**Background**

Regional water authorities measure river flow and depth from crewed boats, which need a slipway and a crew of at least two. Their joint purchasing office wants an unmanned hydrographic survey boat that one person can launch from any bank. It buys by open tender, 200 boats a year. Price weighs heavily, and crews do their own repairs from spares in the van.

**Goals**

- Survey at 2.5 m/s for 4 hours on one battery pack, with a top speed of 5 m/s.
- Carry 10 kg of instruments, with the GNSS antenna directly above the instrument.
- Weigh no more than 25 kg ready to launch, with the usual current profiler aboard.
- Draw no more than 150 mm of water with the full payload.
- Stay afloat when flooded, with the profiler aboard.
- Let the crew change the pack by hand, and a damaged drive on the bank with one hand tool.
- Take control and telemetry over 2 km.

**Constraints**

- The profiler is 178 mm in diameter, 210 mm high and 3.5 kg. It has four M5 threads in its top, on a 152 mm circle, and must look straight down into open water.
- The GNSS antenna is 150 mm in diameter, weighs 0.35 kg and has a 5/8-11 UNC thread.
- The boat fits a load space of 1,200 × 650 mm, with the rod antenna off.
- Fresh water only, with weed and stony banks.
- The closed hull meets IP67.
- A 12 mm probe must not reach moving blades.
- Red and green side lights, and a control on deck that cuts the drives.
- Production cost up to 4,000 euros, without profiler, GNSS antenna and receiver.

## Design

## What the river asks

A 33 V, 40 Ah pack holds 1,320 Wh; over 4 hours that allows a mean of 330 W. The top speed needs a jet well above 5 m/s. The structure sees 100 N from the payload, 250 N if the whole boat hangs on one handle, and 400 N if it is set down on a stone. In a collision I allow 10 g on the 6 kg pack, about 590 N. Handles, pod fixings and cradle have still to be calculated for these.

## Thrust within 150 mm of water

Heights are from the boat's lowest point. I estimate the waterline over the drives at 89 mm with the profiler and 111 mm with full payload.

| Choice | Taken | Rejected, and why |
|---|---|---|
| Propulsion | Jets half sunk in tunnels | 70 mm propellers under the transom: 91 mm of hull draft + 70 = 161 mm |
| Steering | Two jets, unequal thrust | One jet with a steered nozzle: adds a servo and a wet linkage |
| Motor | Flooded, in an outside pod | Motor inside: a turning seal in the hull, and a repair means opening it |
| Pack | Leaning 35° forward | Upright under the hatch: 95 mm further forward, 5.6 N m more bow-down |
| Shells | Formed ABS | Carbon laminate: lighter, but hand lay-up of every shell breaks the price |

The blade tips stand at 74.7 mm, so they have about 14 mm of cover with the profiler aboard. That is why the pack's weight must lie aft.

## The jet pod

The impeller is 69.4 mm across in a 71 mm bore, a gap of 0.8 mm. At 6,500 rpm its 73 mm pitch advances 7.9 m/s; through a ring of 2,150 mm² that is 17 L/s, and I count on 15. A 54 mm outlet (2,290 mm²) makes a jet of 6.6 m/s and 15 × 6.55 = 98 N at rest. At 5 m/s the same flow leaves 23 N per pod, perhaps 32 N as the boat's speed helps to fill the pump.

- **Torque:** the blades need about 1.0 N m. The motor gives 750 W / 681 rad/s = 1.1 N m, and 1.6 N m at the controller's 35 A limit. There is no reducer.
- **Bearings:** the forward 625 takes 100 N of thrust both ways, against the 160 N it bears. The aft 685 floats and takes side load only.
- **Yaw:** one jet alone gives 98 N × 0.148 m = 14.5 N m. The impellers have opposite hands, so their torques cancel.
- **Guards:** the nozzle's tail cone leaves an 11.6 mm gap. The intake is shut above against air and draws from below through slots, between runners that lead stones past.

Four M4 screws hold each pod to a backing plate on the tunnel's roof.

## A wet well in a dry hull

The profiler hangs in a 190 mm tube through the hull, 6 mm clear all round, with its face close to flush with the bottom. The antenna's post stands on the same plate and axis. The plate's studs lie 10 mm aft of centre, so it goes in one way only.

Two bulkheads and a sole close an air chamber round the tube. I estimate it at 9.9 L, against a flooded boat that weighs under 6 kg in the water.

Hull and deck lap by 15 mm, with a 1 mm adhesive seam that takes up the scatter of formed sheet. The fender covers it.

The hatch seal is 10 mm sponge in a 6 mm gap. Three quarter-turn cams pull about 75, 75 and 95 N. Plain ABS would bow between them, so a pan closes the lid into a box, and an aluminium ring, two beams and two carlings stiffen the rim.

## Pieces for 200 boats a year

| Pieces | Material | Process | What it asks |
|---|---|---|---|
| Hull, deck, lid, lid liner | ABS | Thermoformed, routed | Draft, round corners |
| Bulkheads, sole, cheeks, shelves, collars, backing plates | ABS | Laser-cut | Flat, with tabs and slots |
| Well tube | ABS | Sawn | Mitred foot |
| Battery tray, hatch frame, stern and instrument plates | Aluminium 5052-H32 | Laser-cut; tray bent | One gauge per piece |
| Pod duct | Aluminium 6063-T6 | Extruded, sawn, bored | Constant section |
| Stator base, GNSS post | Aluminium 6061-T6 | Turned; base also milled | Round form |
| Nose cone | Acetal | Turned | Round form |
| Shaft, collar, spacer, sleeve | Stainless 316 | Turned | – |
| Rotor bell | Stainless 430 | Turned | Magnetic steel |
| Impellers | PA12 | Nylon powder printing | – |
| Nozzle, handle pockets | ASA | Injection moulded | Draft, even walls |
| Intake | PP-GF30 | Injection moulded | A slide for the grille |
| Handles | PA6 | Milled | – |
| Cams | Stainless 316 | Laser-cut, ramp ground | – |
| Seals | Foam | Cut from sheet | – |

The impellers are printed because each blade spans 124° of the 120° it has. The blades overlap, and a straight-pull mould would not release them.

Battery, motor kits, controllers, radio, latches, connectors and bearings are bought.

## Power and cables

The pack feeds an 80 A fuse, a contactor and a bus block, then a 40 A fuse for each controller. The deck button opens the contactor. Both controllers hang under the stern plate and use it as a heat sink: at cruise I take 10 W of loss, and 10 / (10 W/m²K × 0.051 m²) is a rise of 20 K. The rise at full thrust is not worked out yet.

Mains plus and minus run side by side to starboard of the well, and the heading sensor sits to port. Each pod's 9 mm cable loops over the transom to a deck plug, so no motor lead pierces the hull below water.

## Building and opening it

Sole, bulkheads, cradle and switchgear lock together on the bench. Backing plates, well collar and tube are bonded into the hull, and the frame is lowered over the tube. The fitted deck closes the boat; fender, handles, stern plate, pods and instrument follow.

The deck never comes off again. The crew reaches the pack through the hatch, and the controllers through the stern plate, whose leads let it lift 200 mm.

## Check against the brief

- **4 h at 2.5 m/s:** to be tested; it holds if the mean stays within 330 W, less a reserve for age and cold that is still to be set.
- **5 m/s:** to be tested. At 33 V the motors may reach only 5,900 to 6,300 rpm. At 5,900 each pod's thrust at 5 m/s falls to about 13 N; if a drag estimate asks for more, the motors need a faster winding.
- **10 kg payload, antenna above the instrument:** the antenna shares the well's axis, met. The payload is to be proved by a load test.
- **25 kg:** met at the design mass of 18.2 kg. The pieces as drawn may come nearer 21 kg, the price of ABS over carbon; still inside.
- **150 mm draft:** to be tested; estimated 111 mm at the pods.
- **Afloat when flooded:** to be tested with the chamber whole. If its floor, the hull's bottom, is holed too, the flooded boat sinks: the chamber needs a foam filling, which isn't in the model yet.
- **Pack by hand, drive with one tool:** met; three latches, two buckles and a plug, or four screws and a plug.
- **2 km link:** to be tested.
- **Profiler and antenna fit:** met: 178 mm in a 190 mm tube, four M5 screws on 152 mm, a 5/8-11 post.
- **1,200 × 650 mm:** met, about 1,080 × 550 mm with the cable loops.
- **Fresh water, weed and stony banks:** fresh water is met; there are no anodes, so salt water is excluded. Weed and stones are to be tested.
- **IP67:** to be tested. I expect at least 30% squeeze on the hatch seal, and 25% once the ABS has crept.
- **12 mm probe:** to be tested. The nozzle's gap stops it by only 0.4 mm, and the outer intake slots also open sideways. Both need a tolerance sum, and a wider tail cone or narrower slots if 12 mm can pass.
- **Lights and cut-off:** both fitted, met.
- **Cost:** not costed; the parts list must be priced against the 4,000 euros. Formed ABS shells, flat laser-cut framing and bought motor kits serve it.

Two more weak spots remain. With the well empty the blade tips have only 1 to 3 mm of cover, so the pumps may draw air: it then needs some 4 kg of ballast on the plate. And aft the boat stands on its pods, which take the wear on stony banks: each duct needs a replaceable shoe. Neither is drawn yet.

design.py (build123d, millimetres) builds the pieces and their assembly, and ends with product, the parts list, where each made piece names the folder of its shop programs. Its other words: bodies: what moves as one, the first standing still; joins: how the copies of a body hold; joints: a tree, each at 0 in the pose drawn; after: joints that move first; holds_by: the pair that keeps a setting, or hand, or load; stops: copies that meet at the end of a range; cables: drawn only; order: each copy with the way it comes from, and how far; show: about six seconds of the product at work; comes_out: pulls right out; carries: the load of its use; yearly: how many are made in a year; spec: the ratings, loads, sizes and flows of such a product; drives: what moves each axis; tools: tool points with their payload; balances: it walks, flies, swims or balances. Part 1 of 4:

FILE: design.py
"""Portable hydrographic survey boat with two water-jet pods.

x runs forward from the transom, y to port, z up from the table."""

import functools
import math

from build123d import *


PORT, STARBOARD = 1, -1
SIDES = (PORT, STARBOARD)
GLUE = 0.15  # bond line of flat and cut faces
SEAM, NIB = 1, 20  # bond line against a shell's free face, filled with adhesive, and the nibs that keep it

# ---- Shells ----
WALL, HULL_WALL = 2.2, 3  # of the deck, drawn from 3 mm sheet, and of the hull, from 5 mm
LENGTH, BEAM = 1050, 550
FENDER_W, FENDER_H, FENDER_WALL, FENDER_R = 12, 24, 2, 5
SHEER_Z = 200  # top of the fender
CORNER_R = 12
# Plan outlines: x of the stern, half width there, centre x and radius of the bow's arc, greatest half width, x of the bow
SHEER = (0, 235, 720, 350, BEAM / 2 - FENDER_W, LENGTH - 2 * FENDER_W)
SHOULDER, SHOULDER_Z = (119, 219, 606, 412, 224, 937), 276
FOOT, FOOT_Z = (8, 214, 352, 900, 186, 852), -5  # the topsides, carried on down past the keel
SKIRT_Z, RIM_Z, KNUCKLE_Z = 178, 193, 178  # the deck's skirt laps over the hull's rim
LAP_DRAFT = 1
DECK_LINE = ((0, 233), (262, 270), (600, 274), (760, 270), (1040, 255))
DECK_BLEND, SHOULDER_R = 400, 4
KEEL_Z, KEEL_SLOPE = 20, 1.5  # the keel pad at the transom, and its fall toward the bow
# Bottom sections: x, rise of the keel pad, its half width, y where the chine flat begins, z of the chine
BOTTOM = ((-20, 0, 116, 192, 63), (130, 0, 116, 192, 61), (280, 0, 116, 191, 60), (430, 0, 116, 189, 62), (580, 0, 106, 184, 70),
          (730, 2, 74, 164, 86), (880, 30, 36, 120, 113), (1030, 104, 16, 64, 148))
CHINE_R, TUNNEL_EDGE_R = 5.5, 5
TUNNEL_W, TUNNEL_DRAFT, TUNNEL_R, TUNNEL_RAMP = 107, 3, 4, ((190, 90), (340, 5))

# ---- Deck ----
PLINTH_X, PLINTH_Z, PLINTH_SLOPE = 162, 263, 9  # middle of the stern plate's seat
PLINTH_L, PLINTH_W, PLINTH_FLARE = 172, 310, 42
PAD_Y, PAD_Z, PAD_EDGE, PAD_FLARE = 202, 263, 185, 47  # level flats for the sockets; they run out to the shoulder
SEAT_R, SEAT_BLEND = 4.5, 8
WELL_X, WELL_BORE, WELL_WALL = 396, 190, 2
MOUTH_R, MOUTH_DRAFT, MOUTH_BLEND, LEDGE_Z = 102.5, 2, 3.5, 222
LOBE_W, LOBE_Y = 72, 125
LID_X, LID_Z, LID_SLOPE = 660, 302, 3  # middle of the lid's rear edge, on top
LID_WALL, LID_SKIRT, LID_FLARE = 2.6, 23, 34
LID_EAR, LID_NOTCH, LID_HALF = -23, (100, 113), 170
LID_BULGE, LID_NOSE = (130, 134), (238, 54)
SEAL_T, SEAL_GAP, SEAL_W, SEAL_EDGE = 10, 6, 8, 2
COAMING_FLARE, COAMING_GROW, HATCH_LAND = 20, 2.4, 10
LINER_WALL, LINER_DEPTH, LINER_INSET, LINER_DRAFT, LINER_R = 1.2, 30, 12, 3, 3  # the pan under the lid
LINER_BAYS, LINER_VENT = ((27, 129), (200, 24)), ((110, 0), 3)  # inner corners of its bays for the latches; its breather
HATCH_RING_T, HATCH_RING_EDGE = 2, 2.5  # under the coaming's land
# The frame under the hatch: a beam on the coaming's rear wall and one on its nose, with a carling between them on each side
FRAME_T, BEAM_TOP = 1.5, 5
# Half outlines of the beams: y, and depth down the wall; the rear one dips under the cams and clears the pack
DECK_BEAM = ((120, BEAM_TOP), (128, 16), (167, 16), (168, 6), (190, 6), (190, 33), (183, 41), (168, 46), (125, 46), (75, 38))
NOSE_BEAM = ((46, BEAM_TOP), (54, 23), (78, 23), (78, 39), (40, 39), (28, 29))
CARLING_AT, CARLING_TURN, CARLING_ENDS = (110, 131.5), 24, (-134, 158)
CARLING_TOP, CARLING_DEPTH, CARLING_TAIL = (-52, 62), 27, 8
DIP_X, DIP_L, DIP_HALF, DIP_SLOPE, DIP_FLARE = 535, 100, (98, 82), 4, 45  # the deck dips toward the lid's notch, for the fingers

# ---- Stern hatch ----
PLATE_L, PLATE_W, PLATE_T, PLATE_EDGE, PLATE_CHAMFER = 168, 304, 2, 7, 0.4
PLATE_SCREWS = [(x * (PLATE_L / 2 - PLATE_EDGE), y * (PLATE_W / 4 - PLATE_EDGE / 2)) for x in (-1, 0, 1) for y in range(-2, 3) if x or abs(y) == 2]
GASKET_T, GASKET_GAP, SPACER_D, NUT_RING_T = 3, 2, 6, 4  # the screws clamp on spacers as high as the gap
STERN_OPENING, NUT_RING_W = (138, 276), 8

# ---- Deck fittings ----
SOCKET_X, SOCKET_HOLE = 120, 21.4  # SP21 circular connector, 21 mm panel hole
POLE_R, POWER_PIN, DATA_PIN = 3.6, 3.5, 1.5
AERIAL_PORT_X, AERIAL_PORT_HOLE = 158, 12.9  # TNC bulkhead jack
DATA_SOCKET, BUTTON, BUTTON_HOLE = (308, -150), (308, 150), 16.2
ROD, ROD_HOLE, ROD_D, ROD_H = (334, 196), 16.2, 30, 254  # N bulkhead jack
GROMMET_TURN, VENT_TURN, GROMMET_Z, GROMMET_HOLE = -55, -15, 243, 14  # in the wall of the well's mouth
WELL_CABLES = ((-2, 2, 3), (1.5, -2, 2.5))  # profiler's and GNSS antenna's: place in the grommet, diameter
PANEL_FLAT = 1  # depth of the flat that keeps a fitting from turning in its hole
O_CORD, O_GROOVE = 2, (2.6, 1.5)  # O-rings under the fittings' flanges, squeezed by 25%
SOCKET_O_RING, PANEL_O_RING, PORT_O_RING = 23, 17, 14  # their bores
DOUBLER_AT, DOUBLER = (326, 172), (66, 74, 4)  # under the rod antenna and the button

# ---- Latches, in the lid's frame ----
LATCHES = ((4, 143, 90), (4, -143, -90), (214, 0, 0))  # x, y, way the cam points when shut
LATCH_HOLE, LATCH_SQUARE, LATCH_NUT_H = 12.2, 6, 4
CAM_T, CAM_HUB, CAM_REACH, CAM_LEAD, CAM_TRAIL = 6, 8.5, 21.5, 9, 11.5  # a fan: its half widths at the tip
CAM_LAND, CAM_RAMP, CAM_RAMP_TURN = 8.5, 24, 45  # the ramp falls from this far out, 4.9 mm to the leading corner
LID_T = LID_WALL + GLUE + LINER_WALL
CAM_Z = -(LID_T + SEAL_GAP + WALL + GLUE + HATCH_RING_T)

# ---- Handle pockets: x along the boat from HANDLE_X, across the shoulder, out of it ----
HANDLE_X, POCKET_TILT, POCKET_OUT = 480, 45, 320
WINDOW = ((-189, -29), (-193, 25), (-10, 55), (166, 58), (204, -40))
WINDOW_RADII = (22, 32, 500, 40, 20)
POCKET_RIM, POCKET_WALL, POCKET_FLANGE = 4, 2.5, 5
POCKET_FLOOR, FLOOR_RADII, POCKET_DEPTH = ((-165, 0), (-166, 14), (-10, 23), (156, 25), (168, -1)), (6, 6, 500, 6, 6), 31
DISH_R, KNUCKLE_R, POCKET_R = 8, 6, 1.5  # inside radii: along the floor, at the top of the slopes, round the shelves
FLANGE_ROOT_R, RIM_ROOT_R = 1.3, 0.8  # under and on the flange; the deck's edge clears the second

# ---- Handle bars: the same three ways, from the underside of the bar ----
BAR_TILT, BAR_ACROSS, BAR_OUT = 67, 135, 297
BAR = ((-183, -26), (-89, -17), (40, -13), (122, -20), (190, -33), (169, 25), (-60, 23), (-168, 11))
BAR_RADII = (6, 500, 400, 200, 6, 14, 700, 26)
BAR_T, BAR_CROWN, BAR_CROWN_Y, BAR_EDGE, BAR_UNDER_EDGE = 20, 110, 0, 5, 3
BAR_SCREWS, BAR_SCREW_SEAT = ((-136, -6), (148, -11), (153, 5)), 8
BAR_SCOOP, BAR_SCOOP_R, BAR_SCOOP_DEPTH = (2, 9), 6, 3.3  # the aft screw's recess runs out forward
BAR_HOLLOW_X, BAR_HOLLOW_DEPTH, BAR_WALL = (-120, 132), 13, 5  # in its underside
BAR_PADS, PAD_SKIN = (((-172, 24), (100, 60)), ((184, 12), (100, 42))), 3  # shelves at the ends of the pocket, in its frame

# ---- Side lights: along the shoulder, across it, up ----
LENS_AT, LENS_TURN = (823, -167, 237), 31
LENS = ((-77, 2), (-56, -15), (0, -22), (54, -13), (77, 3), (46, 13), (-46, 13))
LENS_R, LENS_WALL, LENS_FLANGE, LENS_PROUD = (5, 25, 150, 25, 5, 25, 25), 2, 4, 1
# The lens's facets: x, and (y, z) of the ridges from outboard to inboard
FACETS = ((-80, ((-12, 14), (-3, 24), (5, 32), (9, 33), (15, 33))), (-52, ((-20, 12), (-12, 24), (-4, 33), (6, 35), (15, 33))),
          (0, ((-26, 11), (-17, 24), (-8, 32), (6, 33), (15, 30))), (52, ((-19, 15), (-12, 26), (-5, 30), (6, 31), (15, 28))),
          (80, ((-12, 18), (-7, 22), (-2, 25), (6, 26), (15, 26))))
# The board stands upright and faces outboard, with its LEDs 7 mm above the window's sill
LIGHT_L, LIGHT_W, LIGHT_AT, BOARD_T = 72, 35, (2, 8.5), 1.6
LIGHT_SCREWS, LIGHT_WIRE_Y, LED_Y, LED_PITCH, LIGHT_LUG = ((-30, -13), (30, -13)), -12, 14, 9, (8, 17)

# ---- Well ----
COLLAR_R, COLLAR_T, TOP_COLLAR_T, COLLAR_LEAD = 107, 5, 8, 1.5  # sockets for both ends of the tube
WELL_STUDS = [(-10, side * 106) for side in SIDES]  # aft of the centre, so that the plate goes in one way only
HEADING_PIN, HEADING_PIN_D = (76, 0), 5  # keys the profiler to the plate
COLLAR_BED = 0.25  # the keel pad is not quite flat
TOP_PLATE_T, TOP_PLATE_R = 3, 98.5
SCUPPER_R, SCUPPER_W = 84, 36  # notches in the plate's rim, one of them under the grommet
PROFILER_D, PROFILER_H, PROFILER_BOLT_R = 178, 210, 76
POST_D, POST_H, POST_THREAD, POST_PITCH, POST_STUD = 18, 50, 15.875, 2.309, 17  # 5/8-11 UNC survey thread
POST_TAP, POST_DRILL = 11, 14  # depths of the M4 hole in its foot
DOWEL_X, DOWEL_D, DOWEL_L, DOWEL_OUT = 6.5, 2.5, 8, 2.5  # keeps the post from turning with the antenna
GNSS_D, GNSS_RIM_Z = 150, 38

# ---- Inside the hull ----
BULKHEAD_T, AFT_BULKHEAD_X, FORE_BULKHEAD_X = 2, 272, 520
# The sole shuts nearly 10 L of air in between the bulkheads, round the well: the swamped boat weighs under 6 kg in the water, and floats on it.
SOLE_Z, SOLE_TAB_Y, TAB, TAB_PLAY = 158, 70, 30, 0.2
SOLE_VENT, FORE_WINDOW_Z, FORE_WINDOW = (480, 150), 214, (190, 66)
NIB_Y, NIB_Z, SOLE_NIB_X, CHEEK_NIB_X = (-75, -25, 25, 75), 130, (300, 365, 430, 495), (545, 620, 695)
WAY_Y, WAY_Z, WAY_D = 128, 178, 26  # cable ways on both sides of the well
HAND_HOLE_AT, HAND_HOLE = (152, 227), (100, 54)  # to the nuts of the fittings amidships
# The pack leans forward in its cradle and draws straight out through the hatch; its weight lies aft and keeps the jets down.
BATTERY_X, BATTERY_Z, BATTERY_TILT, BATTERY = 579, 50, 35, (120, 135, 190)
TRAY_T, TRAY_LIP, TRAY_BACK, TRAY_PLAY = 2, 20, 160, 1
TRAY_HALF, TRAY_W, TRAY_BEND = BATTERY[0] / 2 + TRAY_PLAY, BATTERY[1] + 6, 2
TRAY_TABS, TRAY_WINDOW_Z, TRAY_WINDOW = (40, 125), 82, (100, 96)
FOOT_WINDOW, MAT_WINDOW = (52, 90), (84, 100)
CHEEK_T, CHEEK_TAB_Z = 3, 60
CHEEK_TOP, CHEEK_WINDOW = ((525, 130), (622, 70), (690, 162), (836, 162), (836, 110)), ((690, 45), (740, 125), (812, 125), (775, 55))
STRAP_X, STRAP_W, STRAP_T, MAT_T = 42, 25, 1.5, 2
FUSE_SHELF_X, FUSE_SHELF_Z, FUSE_SHELF_L = 785, 150, 94  # under the hatch, ahead of the pack
# Place and pitch of the screws: x, y on the fuse shelf; y, z on the aft bulkhead
BOW_GEAR = {"fuse": (764, -28, 62), "contactor": (806, 0, 62), "control fuse": (764, 39, 42)}
STERN_GEAR = {"bus": (0, 200, 62), "port fuse": (52, 243, 62), "starboard fuse": (-52, 243, 62)}
SWITCHGEAR = BOW_GEAR | STERN_GEAR
# The cover over the fuse shelf: half its plan, and the height from which its aft wall leans with the pack
COVER, COVER_H, COVER_KNEE, COVER_WALL = ((748, 69.5), (806, 69.5), (806, 43), (831, 43)), 48, 28, 1.5
COVER_SCREWS, COVER_LUG = [(818, side * 52) for side in SIDES], (22, 18, 4)
COVER_WAYS, COVER_WAY_W, COVER_WAY_Z = (764, 780, 796), 7, 19  # in its starboard wall: from the pack, control wires, to the bus block
COMPASS_AT, COMPASS, COMPASS_PITCH = (460, 205), (28, 24, 12), 42  # on the sole, across the well from the mains: 0.36 uT at full thrust
BACKING_X, BACKING = 91, (158, 106, 5)  # a plate on each tunnel's roof, from the transom to the ramp
BACKING_WINDOWS, BACKING_WINDOW_W = ((-53, 26), (-7, 24), (46, 40)), 46  # x and length; a full tie is left at each pair of screws
SHELF, SHELF_T = ((100, 94), (115, 94), (115, 130), (170, 130), (AFT_BULKHEAD_X, 50)), 3
SHELF_WINDOW = ((122, 60), (190, 60), (250, 24))
BOX_X, BOX_L, BOX_W, BOX_H, BOX_WALL = 150, 112, 156, 38, 2
BOX_FEET = [(x * 36, y * (BOX_W / 2 + 7)) for x in (-1, 1) for y in (-1, 1)]
BOX_POSTS = [(x * (BOX_L / 2 - 5), y * (BOX_W / 2 - 5)) for x in (-1, 1) for y in (-1, 1)]
BOX_WAYS, BOX_WAY_Z = (-48, -21, 6, 48), 25
CONTROL_L, CONTROL_W, CONTROL_AT = 92, 90, (0, -21, 10)
CONTROL_SCREWS = [(x * (CONTROL_L / 2 - 5), y * (CONTROL_W / 2 - 5)) for x in (-1, 1) for y in (-1, 1)]
CONTROL_PLUGS = {"supply": (38, -27), "starboard drive": (27, -27), "starboard light": (38, -7), "socket": (27, 0), "profiler": (17, 0),
                 "port light": (38, 27), "port drive": (27, 27), "compass": (21, 38), "radio": (5, 38), "receiver": (-22, 38)}
PH_PITCH, XH_PITCH, VH_PITCH = 2, 2.5, 3.96  # JST plugs: PH of radio and receiver, XH of the lights, VH of the supply
ESC_Y, ESC, ESC_STUD_X, ESC_LUG_T = 84, (72, 40, 18), 44, 3
# The plugs under each controller: x, the socket's sizes, y of the poles; plus is the supply's first pole on both controllers
ESC_PLUGS = {"supply": (22, (8, 16, 8), (3.6, -3.6)), "signal": (2, (5, 8, 6), ()), "phase": (-20, (8, 20, 8), (6, 0, -6))}
PLUG_GRIP = 12

# ---- Jet pods: z forward along the axis from the duct's aft face, x up; the inside is ----
POD_X, POD_Y, POD_Z = 50, 148, 40
DUCT_L, DUCT_R, BORE_R, REGISTER_R, REGISTER_LEAD = 68, 40, 35.5, 36.5, 0.5
FOOT_TOP, FOOT_T, FOOT_HALF, WEB_Y = 50, 4, 49, 29
POD_SCREW_Y, POD_SCREW_Z = 44, (12, 56)
EAR, EAR_T, SPIGOT, PEG_IN = (33, WEB_Y), 4, 7.5, 3.5
SHELL_R, SHELL_WALL = 39.2, 2.5  # of nozzle and intake
NOZZLE_L, JET_R, VANES, TAIL_Z = 48, 27, 5, (-3, -14, -46)
TAIL_R = 23.3  # leaves 11.6 to the wall, so that no finger gets through to the blades
VANE, VANE_STEP = ((-NOZZLE_L, 2.6), (-6, 1.6)), 1.3  # z and thickness at both ends; the vanes step off the tail cone at its widest line
VANE_NOSE_R, VANE_ROOT_R, EAR_ROOT_R, SPIGOT_ROOT_R = 0.6, 1, 1.2, 0.6
INTAKE = ((76, -38.6, 38.6, 38.6), (110, -13, 34, 33), (155, -8, 28, 31), (200, -4, 12, 24))  # z, x of belly and back, half width
GRILLE_ROWS = ((78, 6), (106, 6), (136, 6), (166, 4), (196, 0))  # z and slots of each row
GRILLE_BAR, GRILLE_PITCH, GRILLE_SLOT, GRILLE_DRAFT, BELLY_WALL = 4, 10.2, 6.4, 0.6, 4
GRILLE_SILL, GRILLE_RUN_OUT = ((76, -23), (110, 1), (166, 7)), 2  # z and x of the land on the hood's edge, beside the outer slots
RUNNER_Z, RUNNER_FALL, RUNNER_LOW = (70, 190), 2.5, 39.5  # the bars stand out of the belly, the more the further aft, down to 0.5 above the duct
HUB_R, BASE_Z, ARM_Z, ARM_W, ARM_ROOT_R, ARM_SCREW_Z = 22, (48, 66), (50, 60), 6, 4.5, 55
TUBE_R, TUBE_BORE_R, LABYRINTH_R = 7, 4.5, 20.25
BEARING_W, BEARING_Z = 5, (8, 59.5)
BEARING_R, INNER_RING_R = 5.5, 3.45  # 685 ball bearing, 5 x 11 x 5, aft: it floats, and takes side load only
BEARING_SEAT_R, BEARING_FLOAT = BEARING_R + 0.005, 0.5  # H7
THRUST_R, THRUST_RING_R = 8, 4.25  # 625 ball bearing, 5 x 16 x 5, forward: it takes the thrust both ways, 100 N of the 160 N it bears
THRUST_SEAT_R, THRUST_SHOULDER_R = THRUST_R - 0.004, 6.5  # K7
STATOR_R, STATOR_Z, MAGNET_R = 16, (13, 41), (16.5, 18.5)
BELL_R, BELL_SEAT_R, BELL_Z, BELL_END, BELL_BOLT_R = 21, MAGNET_R[1] + 0.03, (1, 41.5), 5, 11
BELL_NECK_R, BELL_NECK_Z, BELL_CHAMFER, BELL_VENT_D = 19.5, 11, 3, 10
SHAFT_R, SHAFT_Z, SHAFT_FLAT, BELL_BORE, COLLAR_BORE = 2.5, (-1.5, 76), 2, 4.98, 5.03
CLIP_R, CLIP_T, CLIP_GROOVE = 2, 0.7, 0.8  # DIN 6799 4
SPACER_R, SPACER_L = INNER_RING_R - 0.05, BEARING_Z[0] - BELL_Z[0] - BELL_END
SLEEVE_R, SLEEVE_Z = 4, (BEARING_Z[0] + BEARING_W, BEARING_Z[1])
COLLAR_Z, COLLAR_OUT, COLLAR_SCREW_Z = (BEARING_Z[1] + BEARING_W, 76), 6, 72
NOSE_L, NOSE_SCREW_Y, LEAD_R, LEAD_PITCH, LEAD_Z = 32, 12, 12, 4.6, 76
LEAD_D, CORE_D, POD_CABLE_D = 3, 3.2, 9  # motor leads, the cable's cores and its jacket: all of polyurethane, to which the potting bonds
CABLE_BEND = 3.2  # radius, in diameters
LEAD_SEAL, LEAD_LEDGE, LEAD_GAP = (16, 22, 3), 3, 2  # the sponge lies on a ledge of the intake, and the cable splice squeezes it to the gap
SHUT_OFF = 4  # lean of the rebate's sides, where the mould's halves shut on each other
SPLICE_PLAN = ((-23.5, 0), (-10.5, 0), (-10.5, 14), (2, 32), (2, 50), (11, 64), (11, 86), (-11, 86), (-11, 74), (-23.5, 52))  # y, z
SPLICE_TOP, SPLICE_FOOT, SPLICE_FOOT_R, LEAD_TOP = FOOT_TOP - 0.4, (9, 14.6), 17, 46.5
POD_CABLE_AT, JACKET_Z, CORE_R = (43.2, -17), 16, 2
CRIMPS, CRIMP_Z, CRIMP_D = ((43, -17), (44.2, -10), (44.8, -3)), (40, 50), 3.4
THROAT_R = 35  # bore of nozzle and intake at the duct
TIP_R, BLADES, BLADE_PITCH, BLADE_Z, BLADE_T = 34.7, 3, 73, (18, 42), 2.4
ROOT_R = 22.8  # the impeller's hub, flush with the rim of the tail cone


def tan(degrees):
    return math.tan(math.radians(degrees))


PLINTH = Location((PLINTH_X, 0, PLINTH_Z), (0, -PLINTH_SLOPE, 0))
LID = Location((LID_X, 0, LID_Z), (0, LID_SLOPE, 0))
COAMING = LID * Pos(0, 0, -LID_T - SEAL_GAP)
DECK_BEAM_AT, NOSE_BEAM_AT = (COAMING * Pos(x, 0) * Rot(0, 0, turn) * Pos(-COAMING_GROW, 0) * Rot(0, COAMING_FLARE, 0)
                              * Plane.YZ.offset(WALL + GLUE).location for x, turn in ((0, 0), (LID_NOSE[0], 180)))
CARLINGS = [LID * Pos(CARLING_AT[0], side * CARLING_AT[1], CAM_Z) * Rot(0, 0, -side * CARLING_TURN) * Plane.XZ.offset(-FRAME_T / 2).location
            for side in SIDES]


def keel_z(x):
    return KEEL_Z - x * tan(KEEL_SLOPE)


def on_deck(x, y):
    """A place on the flat of the deck amidships."""
    (x0, z0), (x1, z1) = DECK_LINE[1:3]
    rise = (z1 - z0) / (x1 - x0)
    return Location((x, y, z0 + (x - x0) * rise), (0, -math.degrees(math.atan(rise)), 0))


def on_pad(x, side):
    return Pos(x, side * PAD_Y, PAD_Z)


def pocket_at(side):
    return Pos(HANDLE_X, 0, 0) * Rot(-side * POCKET_TILT, 0, 0) * Pos(0, 0, POCKET_OUT)


def bar_at(side):
    return Pos(HANDLE_X, 0, 0) * Rot(-side * BAR_TILT, 0, 0) * Pos(0, -side * BAR_ACROSS, BAR_OUT)


def lens_at(side):
    return Pos(LENS_AT[0], -side * LENS_AT[1], LENS_AT[2]) * Rot(0, 0, -side * LENS_TURN)


def light_at(side):
    """The light board's frame: y up, z outboard, with its face on the lens's lugs."""
    return lens_at(side) * Rot(0, 0, 180 * (side == PORT)) * Pos(0, *LIGHT_AT) * Rot(90, 0, 0) * Pos(0, 0, -BOARD_T)


def pod_at(side):
    return Plane((POD_X, side * POD_Y, POD_Z), x_dir=(0, 0, 1), z_dir=(1, 0, 0)).location


def across(x):
    """The frame of a plate that stands athwart with its aft face at x."""
    return Plane.YZ.offset(x).location


def in_mouth(turn):
    """A place on the wall of the well's mouth, with z into the hull."""
    radius = MOUTH_R + (GROMMET_Z - LEDGE_Z) * tan(MOUTH_DRAFT)
    return Pos(WELL_X, 0, GROMMET_Z) * Rot(0, 0, turn) * Pos(radius, 0, 0) * Rot(0, 90 + MOUTH_DRAFT, 0)


POD_SCREWS = [(POD_X + z, side * POD_Y + way * POD_SCREW_Y) for side in SIDES for way in SIDES for z in POD_SCREW_Z]
ROOF_Z = POD_Z + FOOT_TOP
BACKING_Z = ROOF_Z + HULL_WALL + SEAM
SHELF_Z = BACKING_Z + BACKING[2] + GLUE
BATTERY_AT = Location((BATTERY_X, 0, BATTERY_Z), (0, BATTERY_TILT, 0))
TRAY_AT = BATTERY_AT * Pos(-TRAY_PLAY, 0, -TRAY_T - MAT_T)
GROMMET, VENT = in_mouth(GROMMET_TURN), in_mouth(VENT_TURN)
LATCH_SEATS = [Pos(x, y) * Rot(0, 0, way - 90 * (y > 0)) for x, y, way in LATCHES]
DECK_HOLES = [(SOCKET_X, PAD_Y, SOCKET_HOLE), (SOCKET_X, -PAD_Y, SOCKET_HOLE), (AERIAL_PORT_X, -PAD_Y, AERIAL_PORT_HOLE),
              (*DATA_SOCKET, SOCKET_HOLE), (*BUTTON, BUTTON_HOLE), (*ROD, ROD_HOLE)]


def hand(side, shape):
    """A starboard shape, or its port twin."""
    return shape if side == STARBOARD else shape.mirror(Plane.XZ)


def panel_hole(d):
    """A hole with a flat on its -x side."""
    with BuildSketch() as hole:
        Circle(d / 2)
        with Locations((PANEL_FLAT, 0)):
            Rectangle(d, 2 * d, mode=Mode.INTERSECT)
    return hole.sketch


# ================================================================ Outer forms

def plan(stern, quarter, centre, radius, half, bow, inset=0.0, corner=CORNER_R):
    """A plan outline: transom, straight sides, an arc to the square bow, rounded corners."""
    middle, start = Vector(centre, half - radius), Vector(stern, quarter)
    reach = start - middle
    touch = math.atan2(reach.Y, reach.X) - math.acos(radius / reach.length)
    end = math.acos((bow - centre) / radius)
    arc = [middle + Vector(math.cos(a), math.sin(a)) * radius for a in (touch, (touch + end) / 2, end)]
    with BuildSketch() as outline:
        with BuildLine():
            for side in SIDES:
                ThreePointArc(*[(p.X, side * p.Y) for p in arc])
                Line((stern, side * quarter), (arc[0].X, side * arc[0].Y))
            Line((stern, quarter), (stern, -quarter))
            Line((bow, arc[2].Y), (bow, -arc[2].Y))
        make_face()
        ends = outline.vertices().group_by(Axis.X)
        fillet(ends[0] + ends[-1], corner)
        if inset:
            offset(amount=-inset)
    return outline.sketch


def drawn_in(outline, wider, height, wall):
    """A plan outline moved in so far that the slopes from it to the wider one lie one wall deeper."""
    def step(run):
        return wall * math.hypot(1, run / height)

    def cheek(stern, quarter, centre, radius, half, bow):
        return (centre + half - radius) / math.sqrt(2) + radius

    stern, quarter, centre, radius, half, bow = outline
    aft, corner, _, _, side, nose = (step(a - b) for a, b in zip(outline, wider))
    back = (step(cheek(*outline) - cheek(*wider)) - side) * math.sqrt(2)
    return stern + aft, quarter - corner, centre - back, radius - side, half - side, bow - nose


def rounded(points, radii, inset=0.0):
    """A polygon with a radius at each corner, drawn in by inset."""
    with BuildSketch() as outline:
        with BuildLine():
            Polyline(*points, close=True)
        make_face()
        for point, radius in zip(points, radii if isinstance(radii, tuple) else [radii] * len(points)):
            fillet(outline.vertices().sort_by_distance(Vector(point))[0], radius)
        if inset:
            offset(amount=-inset)
    face = outline.sketch.face()
    return face if face.normal_at().Z > 0 else -face


def stack(*levels):
    """A ruled solid through (z, outline) levels."""
    return Solid.make_loft([outline.faces()[0].outer_wire().moved(Pos(0, 0, z)) for z, outline in levels], ruled=True)


def prism(outline, z0, z1):
    return Solid.extrude(outline.faces()[0].moved(Pos(0, 0, z0)), (0, 0, z1 - z0))


def boss(outline, flare, depth, wall):
    """A raised seat with flaring sides, its top at z = 0; with wall, the room under it."""
    inset = wall / math.cos(math.radians(flare))
    with BuildPart() as seat:
        add(stack(*[(-z, outline(z * tan(flare), inset)) for z in (depth + wall, wall)]))
        fillet(seat.edges().group_by(Axis.Z)[-1], SEAT_R - wall)
    return seat.part


def lid_outline(grow=0.0, inset=0.0):
    """The shield: two ears with a notch between them, curved sides and a square nose."""
    with BuildSketch() as outline:
        with BuildLine():
            for side in SIDES:
                Polyline((0, side * LID_NOTCH[0]), (LID_EAR, side * LID_NOTCH[1]), (LID_EAR, side * LID_HALF))
                ThreePointArc((LID_EAR, side * LID_HALF), *[(x, side * y) for x, y in (LID_BULGE, LID_NOSE)])
            for x, y in ((0, LID_NOTCH[0]), LID_NOSE):
                Line((x, y), (x, -y))
        make_face()
        if grow:
            offset(amount=grow, kind=Kind.INTERSECTION)
        fillet(outline.vertices().filter_by(lambda v: v.X < 0 and abs(v.Y) > LID_HALF - 15), 22 + grow / 2)
        fillet(outline.vertices().filter_by(lambda v: abs(v.Y) < LID_NOTCH[1] + 15), 9)
        if inset:
            offset(amount=-inset)
    return outline.sketch


def slab(length, width, radius):
    def outline(grow, inset):
        with BuildSketch() as sketch:
            RectangleRounded(length + 2 * (grow - inset), width + 2 * (grow - inset), radius + grow - inset)
        return sketch.sketch
    return outline


def mouth_outline(grow=0.0):
    """The well's mouth, with a lobe on each side for a wing nut."""
    with BuildSketch() as outline:
        Circle(MOUTH_R)
        RectangleRounded(LOBE_W, 2 * LOBE_Y, 12)
        fillet(outline.vertices().filter_by(lambda v: abs(math.hypot(v.X, v.Y) - MOUTH_R) < 0.01 and abs(v.Y) > 1), 10)
        if grow:
            offset(amount=grow)
    return outline.sketch


@functools.cache
def deck_body(wall=0.0):
    """The deck without its seats; with wall, the room under it. The knuckle drops 0.36 wall so that the slopes are one wall thick too."""
    drop, inner = 40, drawn_in(SHOULDER, SHEER, SHOULDER_Z - SHEER_Z, wall)
    with BuildPart() as body:
        add(stack((SHEER_Z - drop - wall, plan(*SHEER, inset=wall - drop * tan(LAP_DRAFT))),
                  (SHEER_Z - 0.36 * wall, plan(*SHEER, inset=wall)), (SHOULDER_Z, plan(*inner, corner=CORNER_R - wall))))
        with BuildPart(mode=Mode.SUBTRACT):
            with BuildSketch(Plane.XZ):
                with BuildLine():
                    line = [(x, z - wall) for x, z in DECK_LINE]
                    FilletPolyline(*line, radius=DECK_BLEND)
                    Polyline(line[-1], (line[-1][0], 300), (0, 300), line[0])
                make_face()
            extrude(amount=BEAM, both=True)
            with BuildSketch(Plane.YZ):
                edge, level = PAD_EDGE + wall * tan(45 - PAD_FLARE / 2), PAD_Z - wall
                Polygon((edge, level), (edge - 40 * tan(PAD_FLARE), level - 40), (BEAM, level - 40), (BEAM, level), align=None)
                mirror(about=Plane.YZ)
            extrude(amount=DECK_LINE[1][0], mode=Mode.SUBTRACT)
        top = body.faces().filter_by(lambda f: f.bounding_box().min.Z > SHEER_Z + 10)
        shoulder = [e for e in top.edges() if sum(e in f.edges() for f in top) == 1]
        fillet([e for e in shoulder if e.center().X > PLINTH_X or e.bounding_box().min.Z > level - 0.1], SHOULDER_R - wall)
    return body.part.solid()


def finger_dip(wall):
    """A shallow wedge between the lid's ears; it runs out on the deck ahead of the well."""
    floor = [(-15, -DIP_HALF[0]), (DIP_L, -DIP_HALF[1]), (DIP_L, DIP_HALF[1]), (-15, DIP_HALF[0])]
    with BuildPart() as dip:
        add(stack(*[(z - wall, rounded(floor, 14, -wall * tan(45 - DIP_FLARE / 2) - z * tan(DIP_FLARE))) for z in (0, 10)]))
        fillet(dip.edges().group_by(Axis.Z)[0], SEAT_R + wall)
    return dip.part.moved(on_deck(DIP_X, 0) * Rot(0, DIP_SLOPE, 0))


@functools.cache
def deck_form(wall=0.0):
    """The deck as its tool shapes it; with wall, its inner face."""
    with BuildPart() as form:
        add(deck_body(wall))
        for seat in (boss(slab(PLINTH_L, PLINTH_W, 8), PLINTH_FLARE, 16, wall).moved(PLINTH),
                     boss(lambda grow, inset: lid_outline(grow + COAMING_GROW, inset), COAMING_FLARE, 32, wall).moved(COAMING)):
            add(seat)
            fillet(form.edges(Select.NEW), SEAT_BLEND + wall)
        with BuildPart(mode=Mode.SUBTRACT) as mouth:
            with Locations((WELL_X, 0, LEDGE_Z)):
                add(stack((-wall, mouth_outline(wall)), (60, mouth_outline(wall + 60 * tan(MOUTH_DRAFT)))))
            fillet(mouth.edges().group_by(Axis.Z)[0], MOUTH_BLEND + wall)
        fillet(form.edges(Select.NEW), SEAT_R - wall)
        add(finger_dip(wall), mode=Mode.SUBTRACT)
    return form.part


@functools.cache
def hull_form(wall=0.0):
    """The lower hull as its tool shapes it; with wall, its inner face. The factors on wall keep the sloping faces one wall thick."""
    lap = WALL + SEAM + wall - (SHEER_Z - RIM_Z) * tan(LAP_DRAFT)
    tighter = max(wall - 1, 0)  # the thick sheet's inside corners are 1 mm rounder than concentric
    rim = [(z, plan(*SHEER, inset=lap + (RIM_Z - z) * tan(LAP_DRAFT))) for z in (KNUCKLE_Z + 0.42 * wall, RIM_Z + 12 + wall)]
    with BuildPart() as form:
        add(stack((FOOT_Z, plan(*drawn_in(FOOT, SHEER, KNUCKLE_Z - FOOT_Z, 1.05 * wall), corner=CORNER_R - wall)), *rim))
        sections = []
        for x, rise, pad, flat, chine in BOTTOM:
            half = [(pad, keel_z(x) + rise), (flat, chine), (BEAM, chine)]
            with BuildSketch(Plane.YZ.offset(x), mode=Mode.PRIVATE) as water:
                with BuildLine():
                    FilletPolyline(*[(-y, z) for y, z in half[::-1]], *half, radius=15)
                    Polyline((BEAM, chine), (BEAM, -40), (-BEAM, -40), (-BEAM, chine))
                make_face()
                if wall:
                    offset(amount=wall * math.hypot(1, rise / 150, x / 3200), kind=Kind.INTERSECTION)
            sections.append(water.sketch.face().outer_wire())
        add(Solid.make_loft(sections), mode=Mode.SUBTRACT)
        under = form.faces().filter_by(lambda f: f.bounding_box().max.Z < KNUCKLE_Z - 10)
        fillet([e for e in under.edges() if sum(e in f.edges() for f in under) == 1], CHINE_R - tighter)
        (x0, roof), (x1, end) = TUNNEL_RAMP
        with BuildPart(mode=Mode.PRIVATE) as tunnel:
            with BuildSketch(Plane.XZ):
                with BuildLine():
                    FilletPolyline((-30, roof + wall), (x0 + wall / 4, roof + wall), (x1 + 2 * wall, end), radius=60 + wall)
                    Polyline((x1 + 2 * wall, end), (-30, end), (-30, roof + wall))
                make_face()
            extrude(amount=BEAM, both=True)
            with BuildSketch(Plane.YZ.offset(-40)):
                narrow, wide = (TUNNEL_W / 2 + wall + (roof - z) * tan(TUNNEL_DRAFT) for z in (roof + 10, 0))
                Polygon((-wide, 0), (wide, 0), (narrow, roof + 10), (-narrow, roof + 10), align=None)
            extrude(amount=LENGTH, mode=Mode.INTERSECT)
            fillet(tunnel.edges().filter_by(lambda e: e.center().Z > end + 1 and e.center().X > 0 and abs(e.center().Y) > 1), TUNNEL_R + 0.75 * wall)
        with Locations(*[(0, side * POD_Y, 0) for side in SIDES]):
            add(tunnel.part, mode=Mode.SUBTRACT)
        fillet(form.edges(Select.NEW), TUNNEL_EDGE_R - tighter)
    return form.part


def hatch_outline():
    """The hatch's opening, seen from above."""
    with BuildSketch() as outline:
        with Locations((COAMING.position.X, 0)):
            add(lid_outline(-HATCH_LAND).face())
    return outline.sketch


def lens_outline(inset=0.0):
    return rounded(LENS, LENS_R, inset)


def window_outline(inset=0.0):
    return rounded(WINDOW, WINDOW_RADII, inset)


# ================================================================ Shells

def make_hull():
    with BuildPart() as hull:
        add(hull_form())
        add(hull_form(HULL_WALL), mode=Mode.SUBTRACT)
        split(bisect_by=Plane.XY.offset(RIM_Z), keep=Keep.BOTTOM)
        with Locations((WELL_X, 0, 0)):
            Cylinder(WELL_BORE / 2, 80, mode=Mode.SUBTRACT)
        with Locations(*[(x, y, ROOF_Z) for x, y in POD_SCREWS]):
            Cylinder(4.5 / 2, 10, mode=Mode.SUBTRACT)
    return hull.part


def make_deck():
    with BuildPart() as deck:
        add(deck_form())
        add(deck_form(WALL), mode=Mode.SUBTRACT)
        split(bisect_by=Plane.XY.offset(SKIRT_Z), keep=Keep.TOP)
        with BuildSketch(Plane.XY.offset(LEDGE_Z - 10)):
            add(hatch_outline())
            with Locations((PLINTH_X, 0)):
                RectangleRounded(*STERN_OPENING, 10)
            with Locations((WELL_X, 0)):
                Circle(WELL_BORE / 2)
            with Locations(*[(WELL_X + x, y) for x, y in WELL_STUDS]):
                Circle(5.5 / 2)
            for x, y, d in DECK_HOLES:
                with Locations((x, y)):
                    add(panel_hole(d))
        extrude(amount=100, mode=Mode.SUBTRACT)
        for side in SIDES:
            add(hand(side, prism(lens_outline(), 0, 40).moved(lens_at(STARBOARD))), mode=Mode.SUBTRACT)
            add(hand(side, prism(window_outline(), -12, 40).moved(pocket_at(STARBOARD))), mode=Mode.SUBTRACT)
        with Locations(*[PLINTH * Pos(x, y) for x, y in PLATE_SCREWS]):
            Cylinder(3.4 / 2, 10, mode=Mode.SUBTRACT)
        with Locations(GROMMET, VENT):
            Cylinder(GROMMET_HOLE / 2, 12, mode=Mode.SUBTRACT)
    return deck.part


def make_seam_adhesive():
    """The paste in the lap of hull and deck: it takes up the scatter of both walls"""
    def face(z, inset):
        return z, plan(*SHEER, inset=inset)

    skirt = [face(z, WALL - (SHEER_Z - z) * tan(LAP_DRAFT) + 0.03) for z in (SKIRT_Z, RIM_Z)]
    rim = [face(z, WALL + SEAM + (2 * RIM_Z - SHEER_Z - z) * tan(LAP_DRAFT) - 0.03) for z in (SKIRT_Z - 1, RIM_Z + 1)]
    with BuildPart() as paste:
        add(stack(*skirt))
        add(stack(*rim), mode=Mode.SUBTRACT)
    return paste.part


def fender_path():
    """The fender's centre line, anticlockwise round the boat."""
    return plan(*SHEER, inset=-FENDER_W / 2).face().outer_wire()


def make_fender():
    with BuildPart() as fender:
        with BuildSketch(Plane.XZ):
            with Locations((-FENDER_W / 2, 0)):
                RectangleRounded(FENDER_W, FENDER_H, FENDER_R)
                RectangleRounded(FENDER_W - 2 * FENDER_WALL, FENDER_H - 2 * FENDER_WALL, FENDER_R - FENDER_WALL, mode=Mode.SUBTRACT)
        sweep(path=fender_line())
    return fender.part


def fender_line():
    """The fender's centre line, from the middle of the transom round by starboard."""
    stern, gap = -FENDER_W / 2, 0.2
    turn = [e for e in fender_path().edges() if e.center().X > stern + 0.01]
    corner = min(abs(v.Y) for e in turn for v in e.vertices() if v.X < stern + 0.01)
    return Wire([Edge.make_line((stern, 0), (stern, -corner)), *turn, Edge.make_line((stern, corner), (stern, gap))])


@functools.cache
def lid_form(wall=0.0):
    return boss(lid_outline, LID_FLARE, LID_SKIRT + 3, wall)


def make_lid():
    with BuildPart() as lid:
        add(lid_form())
        add(lid_form(LID_WALL), mode=Mode.SUBTRACT)
        split(bisect_by=Plane.XY.offset(-LID_SKIRT), keep=Keep.TOP)
        with BuildSketch():
            with Locations(*LATCH_SEATS):
                add(panel_hole(LATCH_HOLE))
        extrude(amount=-2 * LID_WALL, mode=Mode.SUBTRACT)
    return lid.part


def liner_outline(inset):
    """The pan follows the hatch, with a bay for each latch."""
    (ear_x, ear_y), (nose_x, nose_y) = LINER_BAYS
    with BuildSketch() as outline:
        add(lid_outline(-LINER_INSET))
        with Locations(*[(ear_x - 50, side * (ear_y + 50)) for side in SIDES]):
            RectangleRounded(100, 100, 6, mode=Mode.SUBTRACT)
        with Locations((nose_x + 50, 0)):
            RectangleRounded(100, 2 * nose_y, 10, mode=Mode.SUBTRACT)
        with Locations((LINER_INSET + 0.5, 0)):
            Rectangle(100, BEAM, align=(Align.MAX, Align.CENTER), mode=Mode.SUBTRACT)
        for x, y in ((LINER_INSET, ear_y), (ear_x, LID_HALF), (LID_NOSE[0], nose_y)):
            fillet([outline.vertices().sort_by_distance((x, side * y))[0] for side in SIDES], 6)
        if inset:
            offset(amount=-inset)
    return outline.sketch


@functools.cache
def liner_form(wall=0.0):
    """The liner as its tool shapes it, with the flange's underside at z = 0; with wall, its upper face."""
    with BuildPart() as form:
        add(stack(*[(z + wall, liner_outline(wall - z * tan(LINER_DRAFT))) for z in (-LINER_DEPTH, 2)]))
        fillet(form.edges().group_by(Axis.Z)[0], LINER_R - wall)
        add(prism(lid_outline(10), wall, 5 + wall))
        fillet(form.edges(Select.NEW), LINER_R / 2 + wall)
    return form.part


def make_lid_liner():
    """Bonded under the lid, it makes a closed box of it, whose rim runs beside the seal from latch to latch"""
    with BuildPart() as liner:
        add(liner_form())
        add(prism(lid_outline(-SEAL_EDGE), -2 * LINER_DEPTH, 2 * LINER_WALL), mode=Mode.INTERSECT)
        add(liner_form(LINER_WALL), mode=Mode.SUBTRACT)
        with BuildSketch():
            with Locations(*LATCH_SEATS):
                Circle(LATCH_HOLE / 2 + 0.2)
            with Locations(LINER_VENT[0]):
                Circle(LINER_VENT[1] / 2)
        extrude(amount=2 * LINER_DEPTH, both=True, mode=Mode.SUBTRACT)
    return liner.part


def make_lid_seal():
    """Soft closed-cell sponge (0.07 N/mm a mm), glued under the liner's flange. The rear cams pull 75 N and the nose cam 95 N:
    that squeezes it by 40% beside them, and by 30% at the least between them, 25% once the plastic has crept."""
    with BuildPart() as seal:
        with BuildSketch():
            add(lid_outline(-SEAL_EDGE))
            add(lid_outline(-SEAL_EDGE - SEAL_W), mode=Mode.SUBTRACT)
        extrude(amount=SEAL_T)
    return seal.part


def make_hatch_ring():
    """Bonded under the coaming's land: the cams bear on it, and it spreads their pull along the plastic"""
    with BuildPart() as hatch_ring:
        with BuildSketch():
            add(lid_outline(-HATCH_RING_EDGE))
            add(lid_outline(-HATCH_LAND), mode=Mode.SUBTRACT)
        extrude(amount=HATCH_RING_T)
    return hatch_ring.part


def hatch_beam(half, place):
    """A beam with a notch for each carling, which crosses it at a slant and rests on the notch's floor."""
    aft, fore = (place.inverse() * CARLINGS[0] * Pos(x, -CARLING_DEPTH) for x in CARLING_ENDS)
    edges = [Axis((aft * Pos(0, up, z)).position, fore.position - aft.position) for up in (0, CARLING_TAIL) for z in (0, FRAME_T)]
    corners = [Plane.XY.offset(z).intersect(edge) for edge in edges for z in (0, FRAME_T)]
    inner, outer, floor = min(abs(p.X) for p in corners), max(abs(p.X) for p in corners), min(p.Y for p in corners)
    blank = rounded([(side * y, -depth) for side in SIDES for y, depth in half[::side]], 4)
    for z in (0, FRAME_T):
        blank = blank.intersect(deck_form(WALL).moved(Pos(0, -GLUE, -z) * place.inverse())).faces().sort_by(SortBy.AREA)[-1]
    with BuildPart() as beam:
        with BuildSketch():
            add(blank)
            with Locations(*[(side * (inner + outer) / 2, floor) for side in SIDES]):
                Rectangle(outer - inner + TAB_PLAY, CARLING_DEPTH, align=(Align.CENTER, Align.MIN), mode=Mode.SUBTRACT)
        extrude(amount=FRAME_T)
    return beam.part


def make_deck_beam():
    """Bonded flat on the coaming's rear wall: it carries the seal's load out to the rear cams"""
    return hatch_beam(DECK_BEAM, DECK_BEAM_AT)


def make_nose_beam():
    """Bonded flat on the coaming's nose: it hands the nose cam's pull to the carlings"""
    return hatch_beam(NOSE_BEAM, NOSE_BEAM_AT)


def make_carling():
    """Holds up the hatch ring along a curved side"""
    (aft, fore), tail = CARLING_ENDS, CARLING_TAIL - CARLING_DEPTH
    with BuildPart() as carling:
        extrude(rounded([(aft, -CARLING_DEPTH), (fore, -CARLING_DEPTH), (fore, tail), (fore - 20, tail), (CARLING_TOP[1], 0), (CARLING_TOP[0], 0),
                         (aft + 36, tail), (aft, tail)], 1), FRAME_T)
    return carling.part

@functools.cache
def cam_shape():
    """It shuts clockwise. The ramp gets under the hatch's rim with the lid still up on its seal, and draws it down over 45 degrees."""
    with BuildPart() as cam:
        with BuildSketch() as fan:
            Polygon((0, -CAM_HUB), (CAM_REACH + 2, -CAM_LEAD), (CAM_REACH + 2, CAM_TRAIL), (0, CAM_HUB), align=None)
            Circle(CAM_REACH, mode=Mode.INTERSECT)
            fillet(fan.vertices().filter_by(lambda v: v.X > CAM_HUB and abs(v.Y) > 1), 2)
            Circle(CAM_HUB)
            Rectangle(LATCH_SQUARE + 0.2, LATCH_SQUARE + 0.2, mode=Mode.SUBTRACT)
        extrude(amount=CAM_T)
        split(bisect_by=Plane(Rot(0, 0, -CAM_RAMP_TURN) * Pos(CAM_LAND, 0, CAM_T) * Rot(0, CAM_RAMP, 0)), keep=Keep.BOTTOM)
    return cam.part


def make_cam():
    return cam_shape()


def make_port_cam():
    with BuildPart() as cam:
        add(hand(PORT, cam_shape()))
    return cam.part


# ================================================================ Handles and lights

IN_POCKET = pocket_at(STARBOARD).inverse()
BAR_IN_POCKET = IN_POCKET * bar_at(STARBOARD)


def deck_in_pocket(wall, lift):
    """The deck's outer or inner face, lifted along the pocket's axis."""
    return deck_body(wall).moved(Pos(0, 0, lift) * IN_POCKET)


def bar_pads(skin=0.0):
    """The shelves that the bar's ends lie on; with skin, the room under them."""
    with BuildPart() as pads:
        for at, size in BAR_PADS:
            with Locations(at):
                add(stack(*[(z, slab(*size, 8)((10 - z) * tan(2), skin)) for z in (-45, 30)]))
        split(bisect_by=Plane(BAR_IN_POCKET * Pos(0, 0, -skin)), keep=Keep.BOTTOM)
        fillet(pads.faces().sort_by(Axis.Z)[-2:].edges(), POCKET_R + PAD_SKIN - skin)
    return pads.part


def at_level(z):
    return lambda edge: all(abs((edge @ t).Z - z) < 0.01 for t in (0, 0.5, 1))


def tub(floor, knuckle, top, wall=0.0, skin=0.0):
    """A dish through three (z, outline) levels, less the shelves, with every crease rounded; with wall and skin, its back."""
    with BuildPart() as dish:
        add(stack(floor, knuckle, top))
        fillet(dish.edges().filter_by(at_level(knuckle[0])), KNUCKLE_R + wall)
        fillet(dish.edges().filter_by(at_level(floor[0])), DISH_R + wall)
        add(bar_pads(skin), mode=Mode.SUBTRACT)
        fillet(dish.edges(Select.NEW), skin or POCKET_R)
    return dish.part


@functools.cache
def pocket_body():
    """A tub with a rim that fills the deck's window, and a flange that is bonded under the deck."""
    inset = POCKET_RIM - POCKET_WALL
    with BuildPart(mode=Mode.PRIVATE) as flange:
        add(prism(window_outline(-POCKET_FLANGE), -15, 44))
        add(deck_in_pocket(WALL, -0.25 - POCKET_WALL), mode=Mode.SUBTRACT)
    with BuildPart(mode=Mode.PRIVATE) as rim:
        add(stack((-15, window_outline(0.2)), (35, window_outline(0.7))))
        add(deck_in_pocket(0, 0.4), mode=Mode.INTERSECT)
        add(deck_in_pocket(WALL, -1), mode=Mode.SUBTRACT)
    with BuildPart() as body:
        add(tub((-POCKET_DEPTH - POCKET_WALL, rounded(POCKET_FLOOR, FLOOR_RADII, 1 - POCKET_WALL)), (-3.5, window_outline(inset)),
                (45, window_outline(inset - 1)), POCKET_WALL, PAD_SKIN))
        add(flange.part)
        fillet(body.edges(Select.NEW).filter_by(lambda e: e.center().Z < 40), FLANGE_ROOT_R)
        add(deck_in_pocket(WALL, -0.25), mode=Mode.INTERSECT)
        add(rim.part)
        fillet(body.edges(Select.NEW), RIM_ROOT_R)
        split(bisect_by=Plane(IN_POCKET * Pos(0, 0, RIM_Z + 1)), keep=Keep.TOP)
    return body.part


@functools.cache
def pocket_hollow():
    return tub((-POCKET_DEPTH, rounded(POCKET_FLOOR, FLOOR_RADII)), (-2, window_outline(POCKET_RIM)), (50, window_outline(POCKET_RIM - 1)))


@functools.cache
def pocket_shape():
    """The recess is undercut, so it is bonded in and not formed with the deck"""
    with BuildPart() as pocket:
        add(pocket_body())
        add(pocket_hollow(), mode=Mode.SUBTRACT)
        with Locations(*[BAR_IN_POCKET * Pos(x, y) for x, y in BAR_SCREWS]):
            Cylinder(5.5 / 2, 2 * PAD_SKIN + 2, mode=Mode.SUBTRACT)
    return pocket.part


def make_starboard_pocket():
    return pocket_shape()


def make_port_pocket():
    with BuildPart() as pocket:
        add(hand(PORT, pocket_shape()))
    return pocket.part


SCOOP_X, SCOOP_Z = [BAR_SCREWS[0][0] + ahead for ahead in BAR_SCOOP], BAR_T - BAR_SCOOP_DEPTH + BAR_SCOOP_R


def bar_hollow(inset=0.0):
    with BuildSketch() as hollow:
        add(rounded(BAR, BAR_RADII, BAR_WALL))
        with Locations((BAR_HOLLOW_X[0], 0)):
            Rectangle(BAR_HOLLOW_X[1] - BAR_HOLLOW_X[0], BEAM, align=(Align.MIN, Align.CENTER), mode=Mode.INTERSECT)
        if inset:
            offset(amount=-inset)
        ends = hollow.vertices().group_by(Axis.X)
        fillet(ends[0] + ends[-1], 7)
    return hollow.sketch


@functools.cache
def bar_shape():
    with BuildPart() as bar:
        add(prism(rounded(BAR, BAR_RADII), 0, BAR_T + 1))
        with Locations((0, BAR_CROWN_Y, BAR_T - BAR_CROWN)):
            Cylinder(BAR_CROWN, 500, rotation=(0, 90, 180), mode=Mode.INTERSECT)
        fillet(bar.faces().sort_by(Axis.Z)[-1].edges(), BAR_EDGE)
        fillet(bar.faces().sort_by(Axis.Z)[0].edges(), BAR_UNDER_EDGE)
        with Locations(*[(x, y, BAR_T) for x, y in BAR_SCREWS]):
            CounterBoreHole(5.5 / 2, 11 / 2, BAR_T - BAR_SCREW_SEAT)
        with BuildSketch(Plane.XZ.offset(-BAR_SCREWS[0][1])):
            with Locations((sum(SCOOP_X) / 2, SCOOP_Z)):
                SlotCenterToCenter(SCOOP_X[1] - SCOOP_X[0], 2 * BAR_SCOOP_R)
                Rectangle(6 * BAR_SCOOP_R, BAR_SCOOP_R, align=(Align.CENTER, Align.MIN), mode=Mode.SUBTRACT)
        revolve(axis=Axis((0, BAR_SCREWS[0][1], SCOOP_Z), (1, 0, 0)), mode=Mode.SUBTRACT)
        extrude(bar_hollow(), BAR_HOLLOW_DEPTH, mode=Mode.SUBTRACT)
    return bar.part


def make_starboard_handle():
    return bar_shape()


def make_port_handle():
    with BuildPart() as bar:
        add(hand(PORT, bar_shape()))
    return bar.part


@functools.cache
def lens_shape():
    """A faceted cap over the shoulder's crease, with a flange that is bedded under the deck, and two lugs for the board."""
    home = lens_at(STARBOARD).inverse()
    with BuildPart(mode=Mode.PRIVATE) as flange:
        add(prism(lens_outline(-LENS_FLANGE), 1, 40))
        add(deck_body(WALL).moved(Pos(0, 0, -0.25) * home), mode=Mode.INTERSECT)
        add(deck_body(WALL).moved(Pos(0, 0, -0.25 - LENS_WALL) * home), mode=Mode.SUBTRACT)
    with BuildPart(mode=Mode.PRIVATE) as hollow:
        add(prism(lens_outline(0.2 + LENS_WALL), -1, 40))
        add(deck_body().moved(Pos(0, 0, -1) * home), mode=Mode.INTERSECT)
    with BuildPart(mode=Mode.PRIVATE) as crown:
        add(Solid.make_loft([Wire.make_polygon([(x, y, z) for y, z in (*ridges, (ridges[-1][0], 5), (ridges[0][0], 5))]) for x, ridges in FACETS],
                            ruled=True))
        add(prism(lens_outline(0.6), 0, 40), mode=Mode.INTERSECT)
    with BuildPart(mode=Mode.PRIVATE) as lugs:
        with Locations(*[(x, LIGHT_AT[0], LIGHT_AT[1] - LIGHT_W / 2) for x, _ in LIGHT_SCREWS]):
            Box(LIGHT_LUG[0], 30, LIGHT_LUG[1], align=(Align.CENTER, Align.MAX, Align.MIN))
        add(prism(lens_outline(1), -20, 20), mode=Mode.INTERSECT)
    with BuildPart() as lens:
        add(prism(lens_outline(0.2), 0, 40))
        add(deck_body().moved(Pos(0, 0, LENS_PROUD) * home), mode=Mode.INTERSECT)
        add(crown.part)
        add(flange.part)
        add(hollow.part, mode=Mode.SUBTRACT)
        add(lugs.part)
        with Locations(*[home * light_at(STARBOARD) * Pos(x, y, BOARD_T) for x, y in LIGHT_SCREWS]):
            Cylinder(2.3 / 2, 20, mode=Mode.SUBTRACT)
    return lens.part


def make_green_lens():
    return lens_shape()


def make_red_lens():
    with BuildPart() as lens:
        add(hand(PORT, lens_shape()))
    return lens.part


def make_light_board():
    with BuildPart() as board:
        with BuildSketch():
            RectangleRounded(LIGHT_L, LIGHT_W, 3)
            with Locations(*LIGHT_SCREWS):
                Circle(3.2 / 2, mode=Mode.SUBTRACT)
        extrude(amount=BOARD_T)
    return board.part


# ================================================================ Stern hatch

def plate_frame(hole, opening=True):
    with BuildSketch() as frame:
        RectangleRounded(PLATE_L, PLATE_W, 6)
        if opening:
            RectangleRounded(PLATE_L - 4 * PLATE_EDGE, PLATE_W - 4 * PLATE_EDGE, 10, mode=Mode.SUBTRACT)
        with Locations(*PLATE_SCREWS):
            Circle(hole / 2, mode=Mode.SUBTRACT)
    return frame.sketch


def make_stern_plate():
    with BuildPart() as plate:
        extrude(plate_frame(3.4, opening=False), PLATE_T)
        chamfer(plate.faces().sort_by(Axis.Z)[-1].outer_wire().edges(), PLATE_CHAMFER)
    return plate.part


def make_stern_gasket():
    """Closed-cell sponge, squeezed by a third."""
    with BuildPart() as gasket:
        extrude(plate_frame(SPACER_D + 0.2), GASKET_T)
    return gasket.part


def make_nut_ring():
    with BuildPart() as ring:
        with BuildSketch():
            for grow, mode in ((NUT_RING_W, Mode.ADD), (-NUT_RING_W, Mode.SUBTRACT)):
                Rectangle(PLATE_L - 2 * PLATE_EDGE + grow, PLATE_W - 2 * PLATE_EDGE + grow, mode=mode)
            with Locations(*PLATE_SCREWS):
                Circle(PLATE_EDGE)
                Circle(3 / 2, mode=Mode.SUBTRACT)  # tapped M3
        extrude(amount=NUT_RING_T)
    return ring.part


# ================================================================ Well

SOCKET_R = WELL_BORE / 2 + WELL_WALL + GLUE
TUBE_FOOT_Z, TUBE_TOP_Z = keel_z(WELL_X) + HULL_WALL + COLLAR_BED, LEDGE_Z - WALL - SEAM


def make_well_tube():
    """It stands on the hull in one collar and pilots the deck by the other; the bedding at its top takes up the scatter."""
    with BuildPart() as tube:
        with BuildSketch():
            Circle(WELL_BORE / 2 + WELL_WALL)
            Circle(WELL_BORE / 2, mode=Mode.SUBTRACT)
        extrude(amount=TUBE_TOP_Z)
        split(bisect_by=Plane(Pos(0, 0, TUBE_FOOT_Z) * Rot(0, KEEL_SLOPE, 0)), keep=Keep.TOP)
    return tube.part


def tube_socket(outline, thick, holes=()):
    """A socket for the well tube, with a lead-in on its upper face."""
    with BuildPart() as socket:
        extrude(outline, thick)
        Cylinder(SOCKET_R, 4 * thick, mode=Mode.SUBTRACT)
        chamfer(socket.faces().sort_by(Axis.Z)[-1].inner_wires()[0].edges(), COLLAR_LEAD)
        for at in holes:
            with Locations(at):
                Cylinder(5.8 / 2, 4 * thick, mode=Mode.SUBTRACT)
    return socket.part


def make_well_collar():
    return tube_socket(Circle(COLLAR_R), COLLAR_T)


def top_collar_outline():
    with BuildSketch() as outline:
        Circle(COLLAR_R)
        RectangleRounded(LOBE_W, 2 * (LOBE_Y - 6), 10)
        fillet(outline.vertices().filter_by(lambda v: abs(math.hypot(v.X, v.Y) - COLLAR_R) < 0.01 and abs(v.Y) > 1), 6)
    return outline.sketch


def make_top_collar():
    """Bedded under the ledge, lead-in down; its lobes carry the studs"""
    return tube_socket(top_collar_outline(), TOP_COLLAR_T, WELL_STUDS)


def make_well_bedding():
    """Seals the top collar and the tube's end to the deck; the part over the tube is gunned in from inside the well"""
    with BuildPart() as bedding:
        with BuildSketch():
            add(top_collar_outline())
            Circle(WELL_BORE / 2, mode=Mode.SUBTRACT)
            with Locations(*WELL_STUDS):
                Circle(5.5 / 2, mode=Mode.SUBTRACT)
        extrude(amount=SEAM)
    return bedding.part


PROFILER_BOLTS = [tuple(Vector(PROFILER_BOLT_R, 0).rotate(Axis.Z, 45 + 90 * k))[:2] for k in range(4)]


def make_instrument_plate():
    """Its notches drain the mouth and vent the well past the profiler. The well's two cables are unplugged and laid over the deck
    before it is lifted, and one notch passes them with 17 mm to spare."""
    with BuildPart() as plate:
        with BuildSketch() as outline:
            Circle(TOP_PLATE_R)
            RectangleRounded(LOBE_W - 8, 2 * (LOBE_Y - 4), 10)
            with Locations(*[Rot(0, 0, end + side * GROMMET_TURN) * Pos(SCUPPER_R, 0) for end in (0, 180) for side in SIDES]):
                RectangleRounded(SCUPPER_W, SCUPPER_W, 6, align=(Align.MIN, Align.CENTER), mode=Mode.SUBTRACT)
            fillet(outline.vertices().filter_by(lambda v: abs(math.hypot(v.X, v.Y) - TOP_PLATE_R) < 0.01), 4)
            with BuildSketch(mode=Mode.SUBTRACT):
                with PolarLocations(42, 2):
                    SlotOverall(84, 42, rotation=90)
            with Locations(*WELL_STUDS, HEADING_PIN, *PROFILER_BOLTS):
                Circle(5.5 / 2, mode=Mode.SUBTRACT)
            with Locations((DOWEL_X, 0)):
                Circle(DOWEL_D / 2 + 0.05, mode=Mode.SUBTRACT)
        extrude(amount=TOP_PLATE_T)
        with Locations(Rot(180, 0, 0)):
            CounterSinkHole(4.5 / 2, 9 / 2, 2 * TOP_PLATE_T, 90)
    return plate.part


def post_profile():
    r, t, top, neck, relief = POST_D / 2, POST_THREAD / 2, POST_H + POST_STUD, 6.3, POST_H + 4
    return [(r - 0.5, 0), (r, 0.5), (r, POST_H), (neck, POST_H), (neck, relief), (t, relief), (t, top - 1.6), (t - 1.6, top)]


def make_post():
    with BuildPart() as post:
        with BuildSketch(Plane.XZ):
            Polygon((0, 0), *post_profile(), (0, POST_H + POST_STUD), align=None)
        revolve(axis=Axis.Z)
        Cylinder(4 / 2, 2 * POST_TAP, mode=Mode.SUBTRACT)  # tapped M4
        Cylinder(3.3 / 2, 2 * POST_DRILL, mode=Mode.SUBTRACT)
        with Locations((DOWEL_X, 0, 0)):
            Cylinder(DOWEL_D / 2 - 0.01, 2 * (DOWEL_L - DOWEL_OUT + 0.5), mode=Mode.SUBTRACT)  # reamed for the dowel's press fit
    return post.part
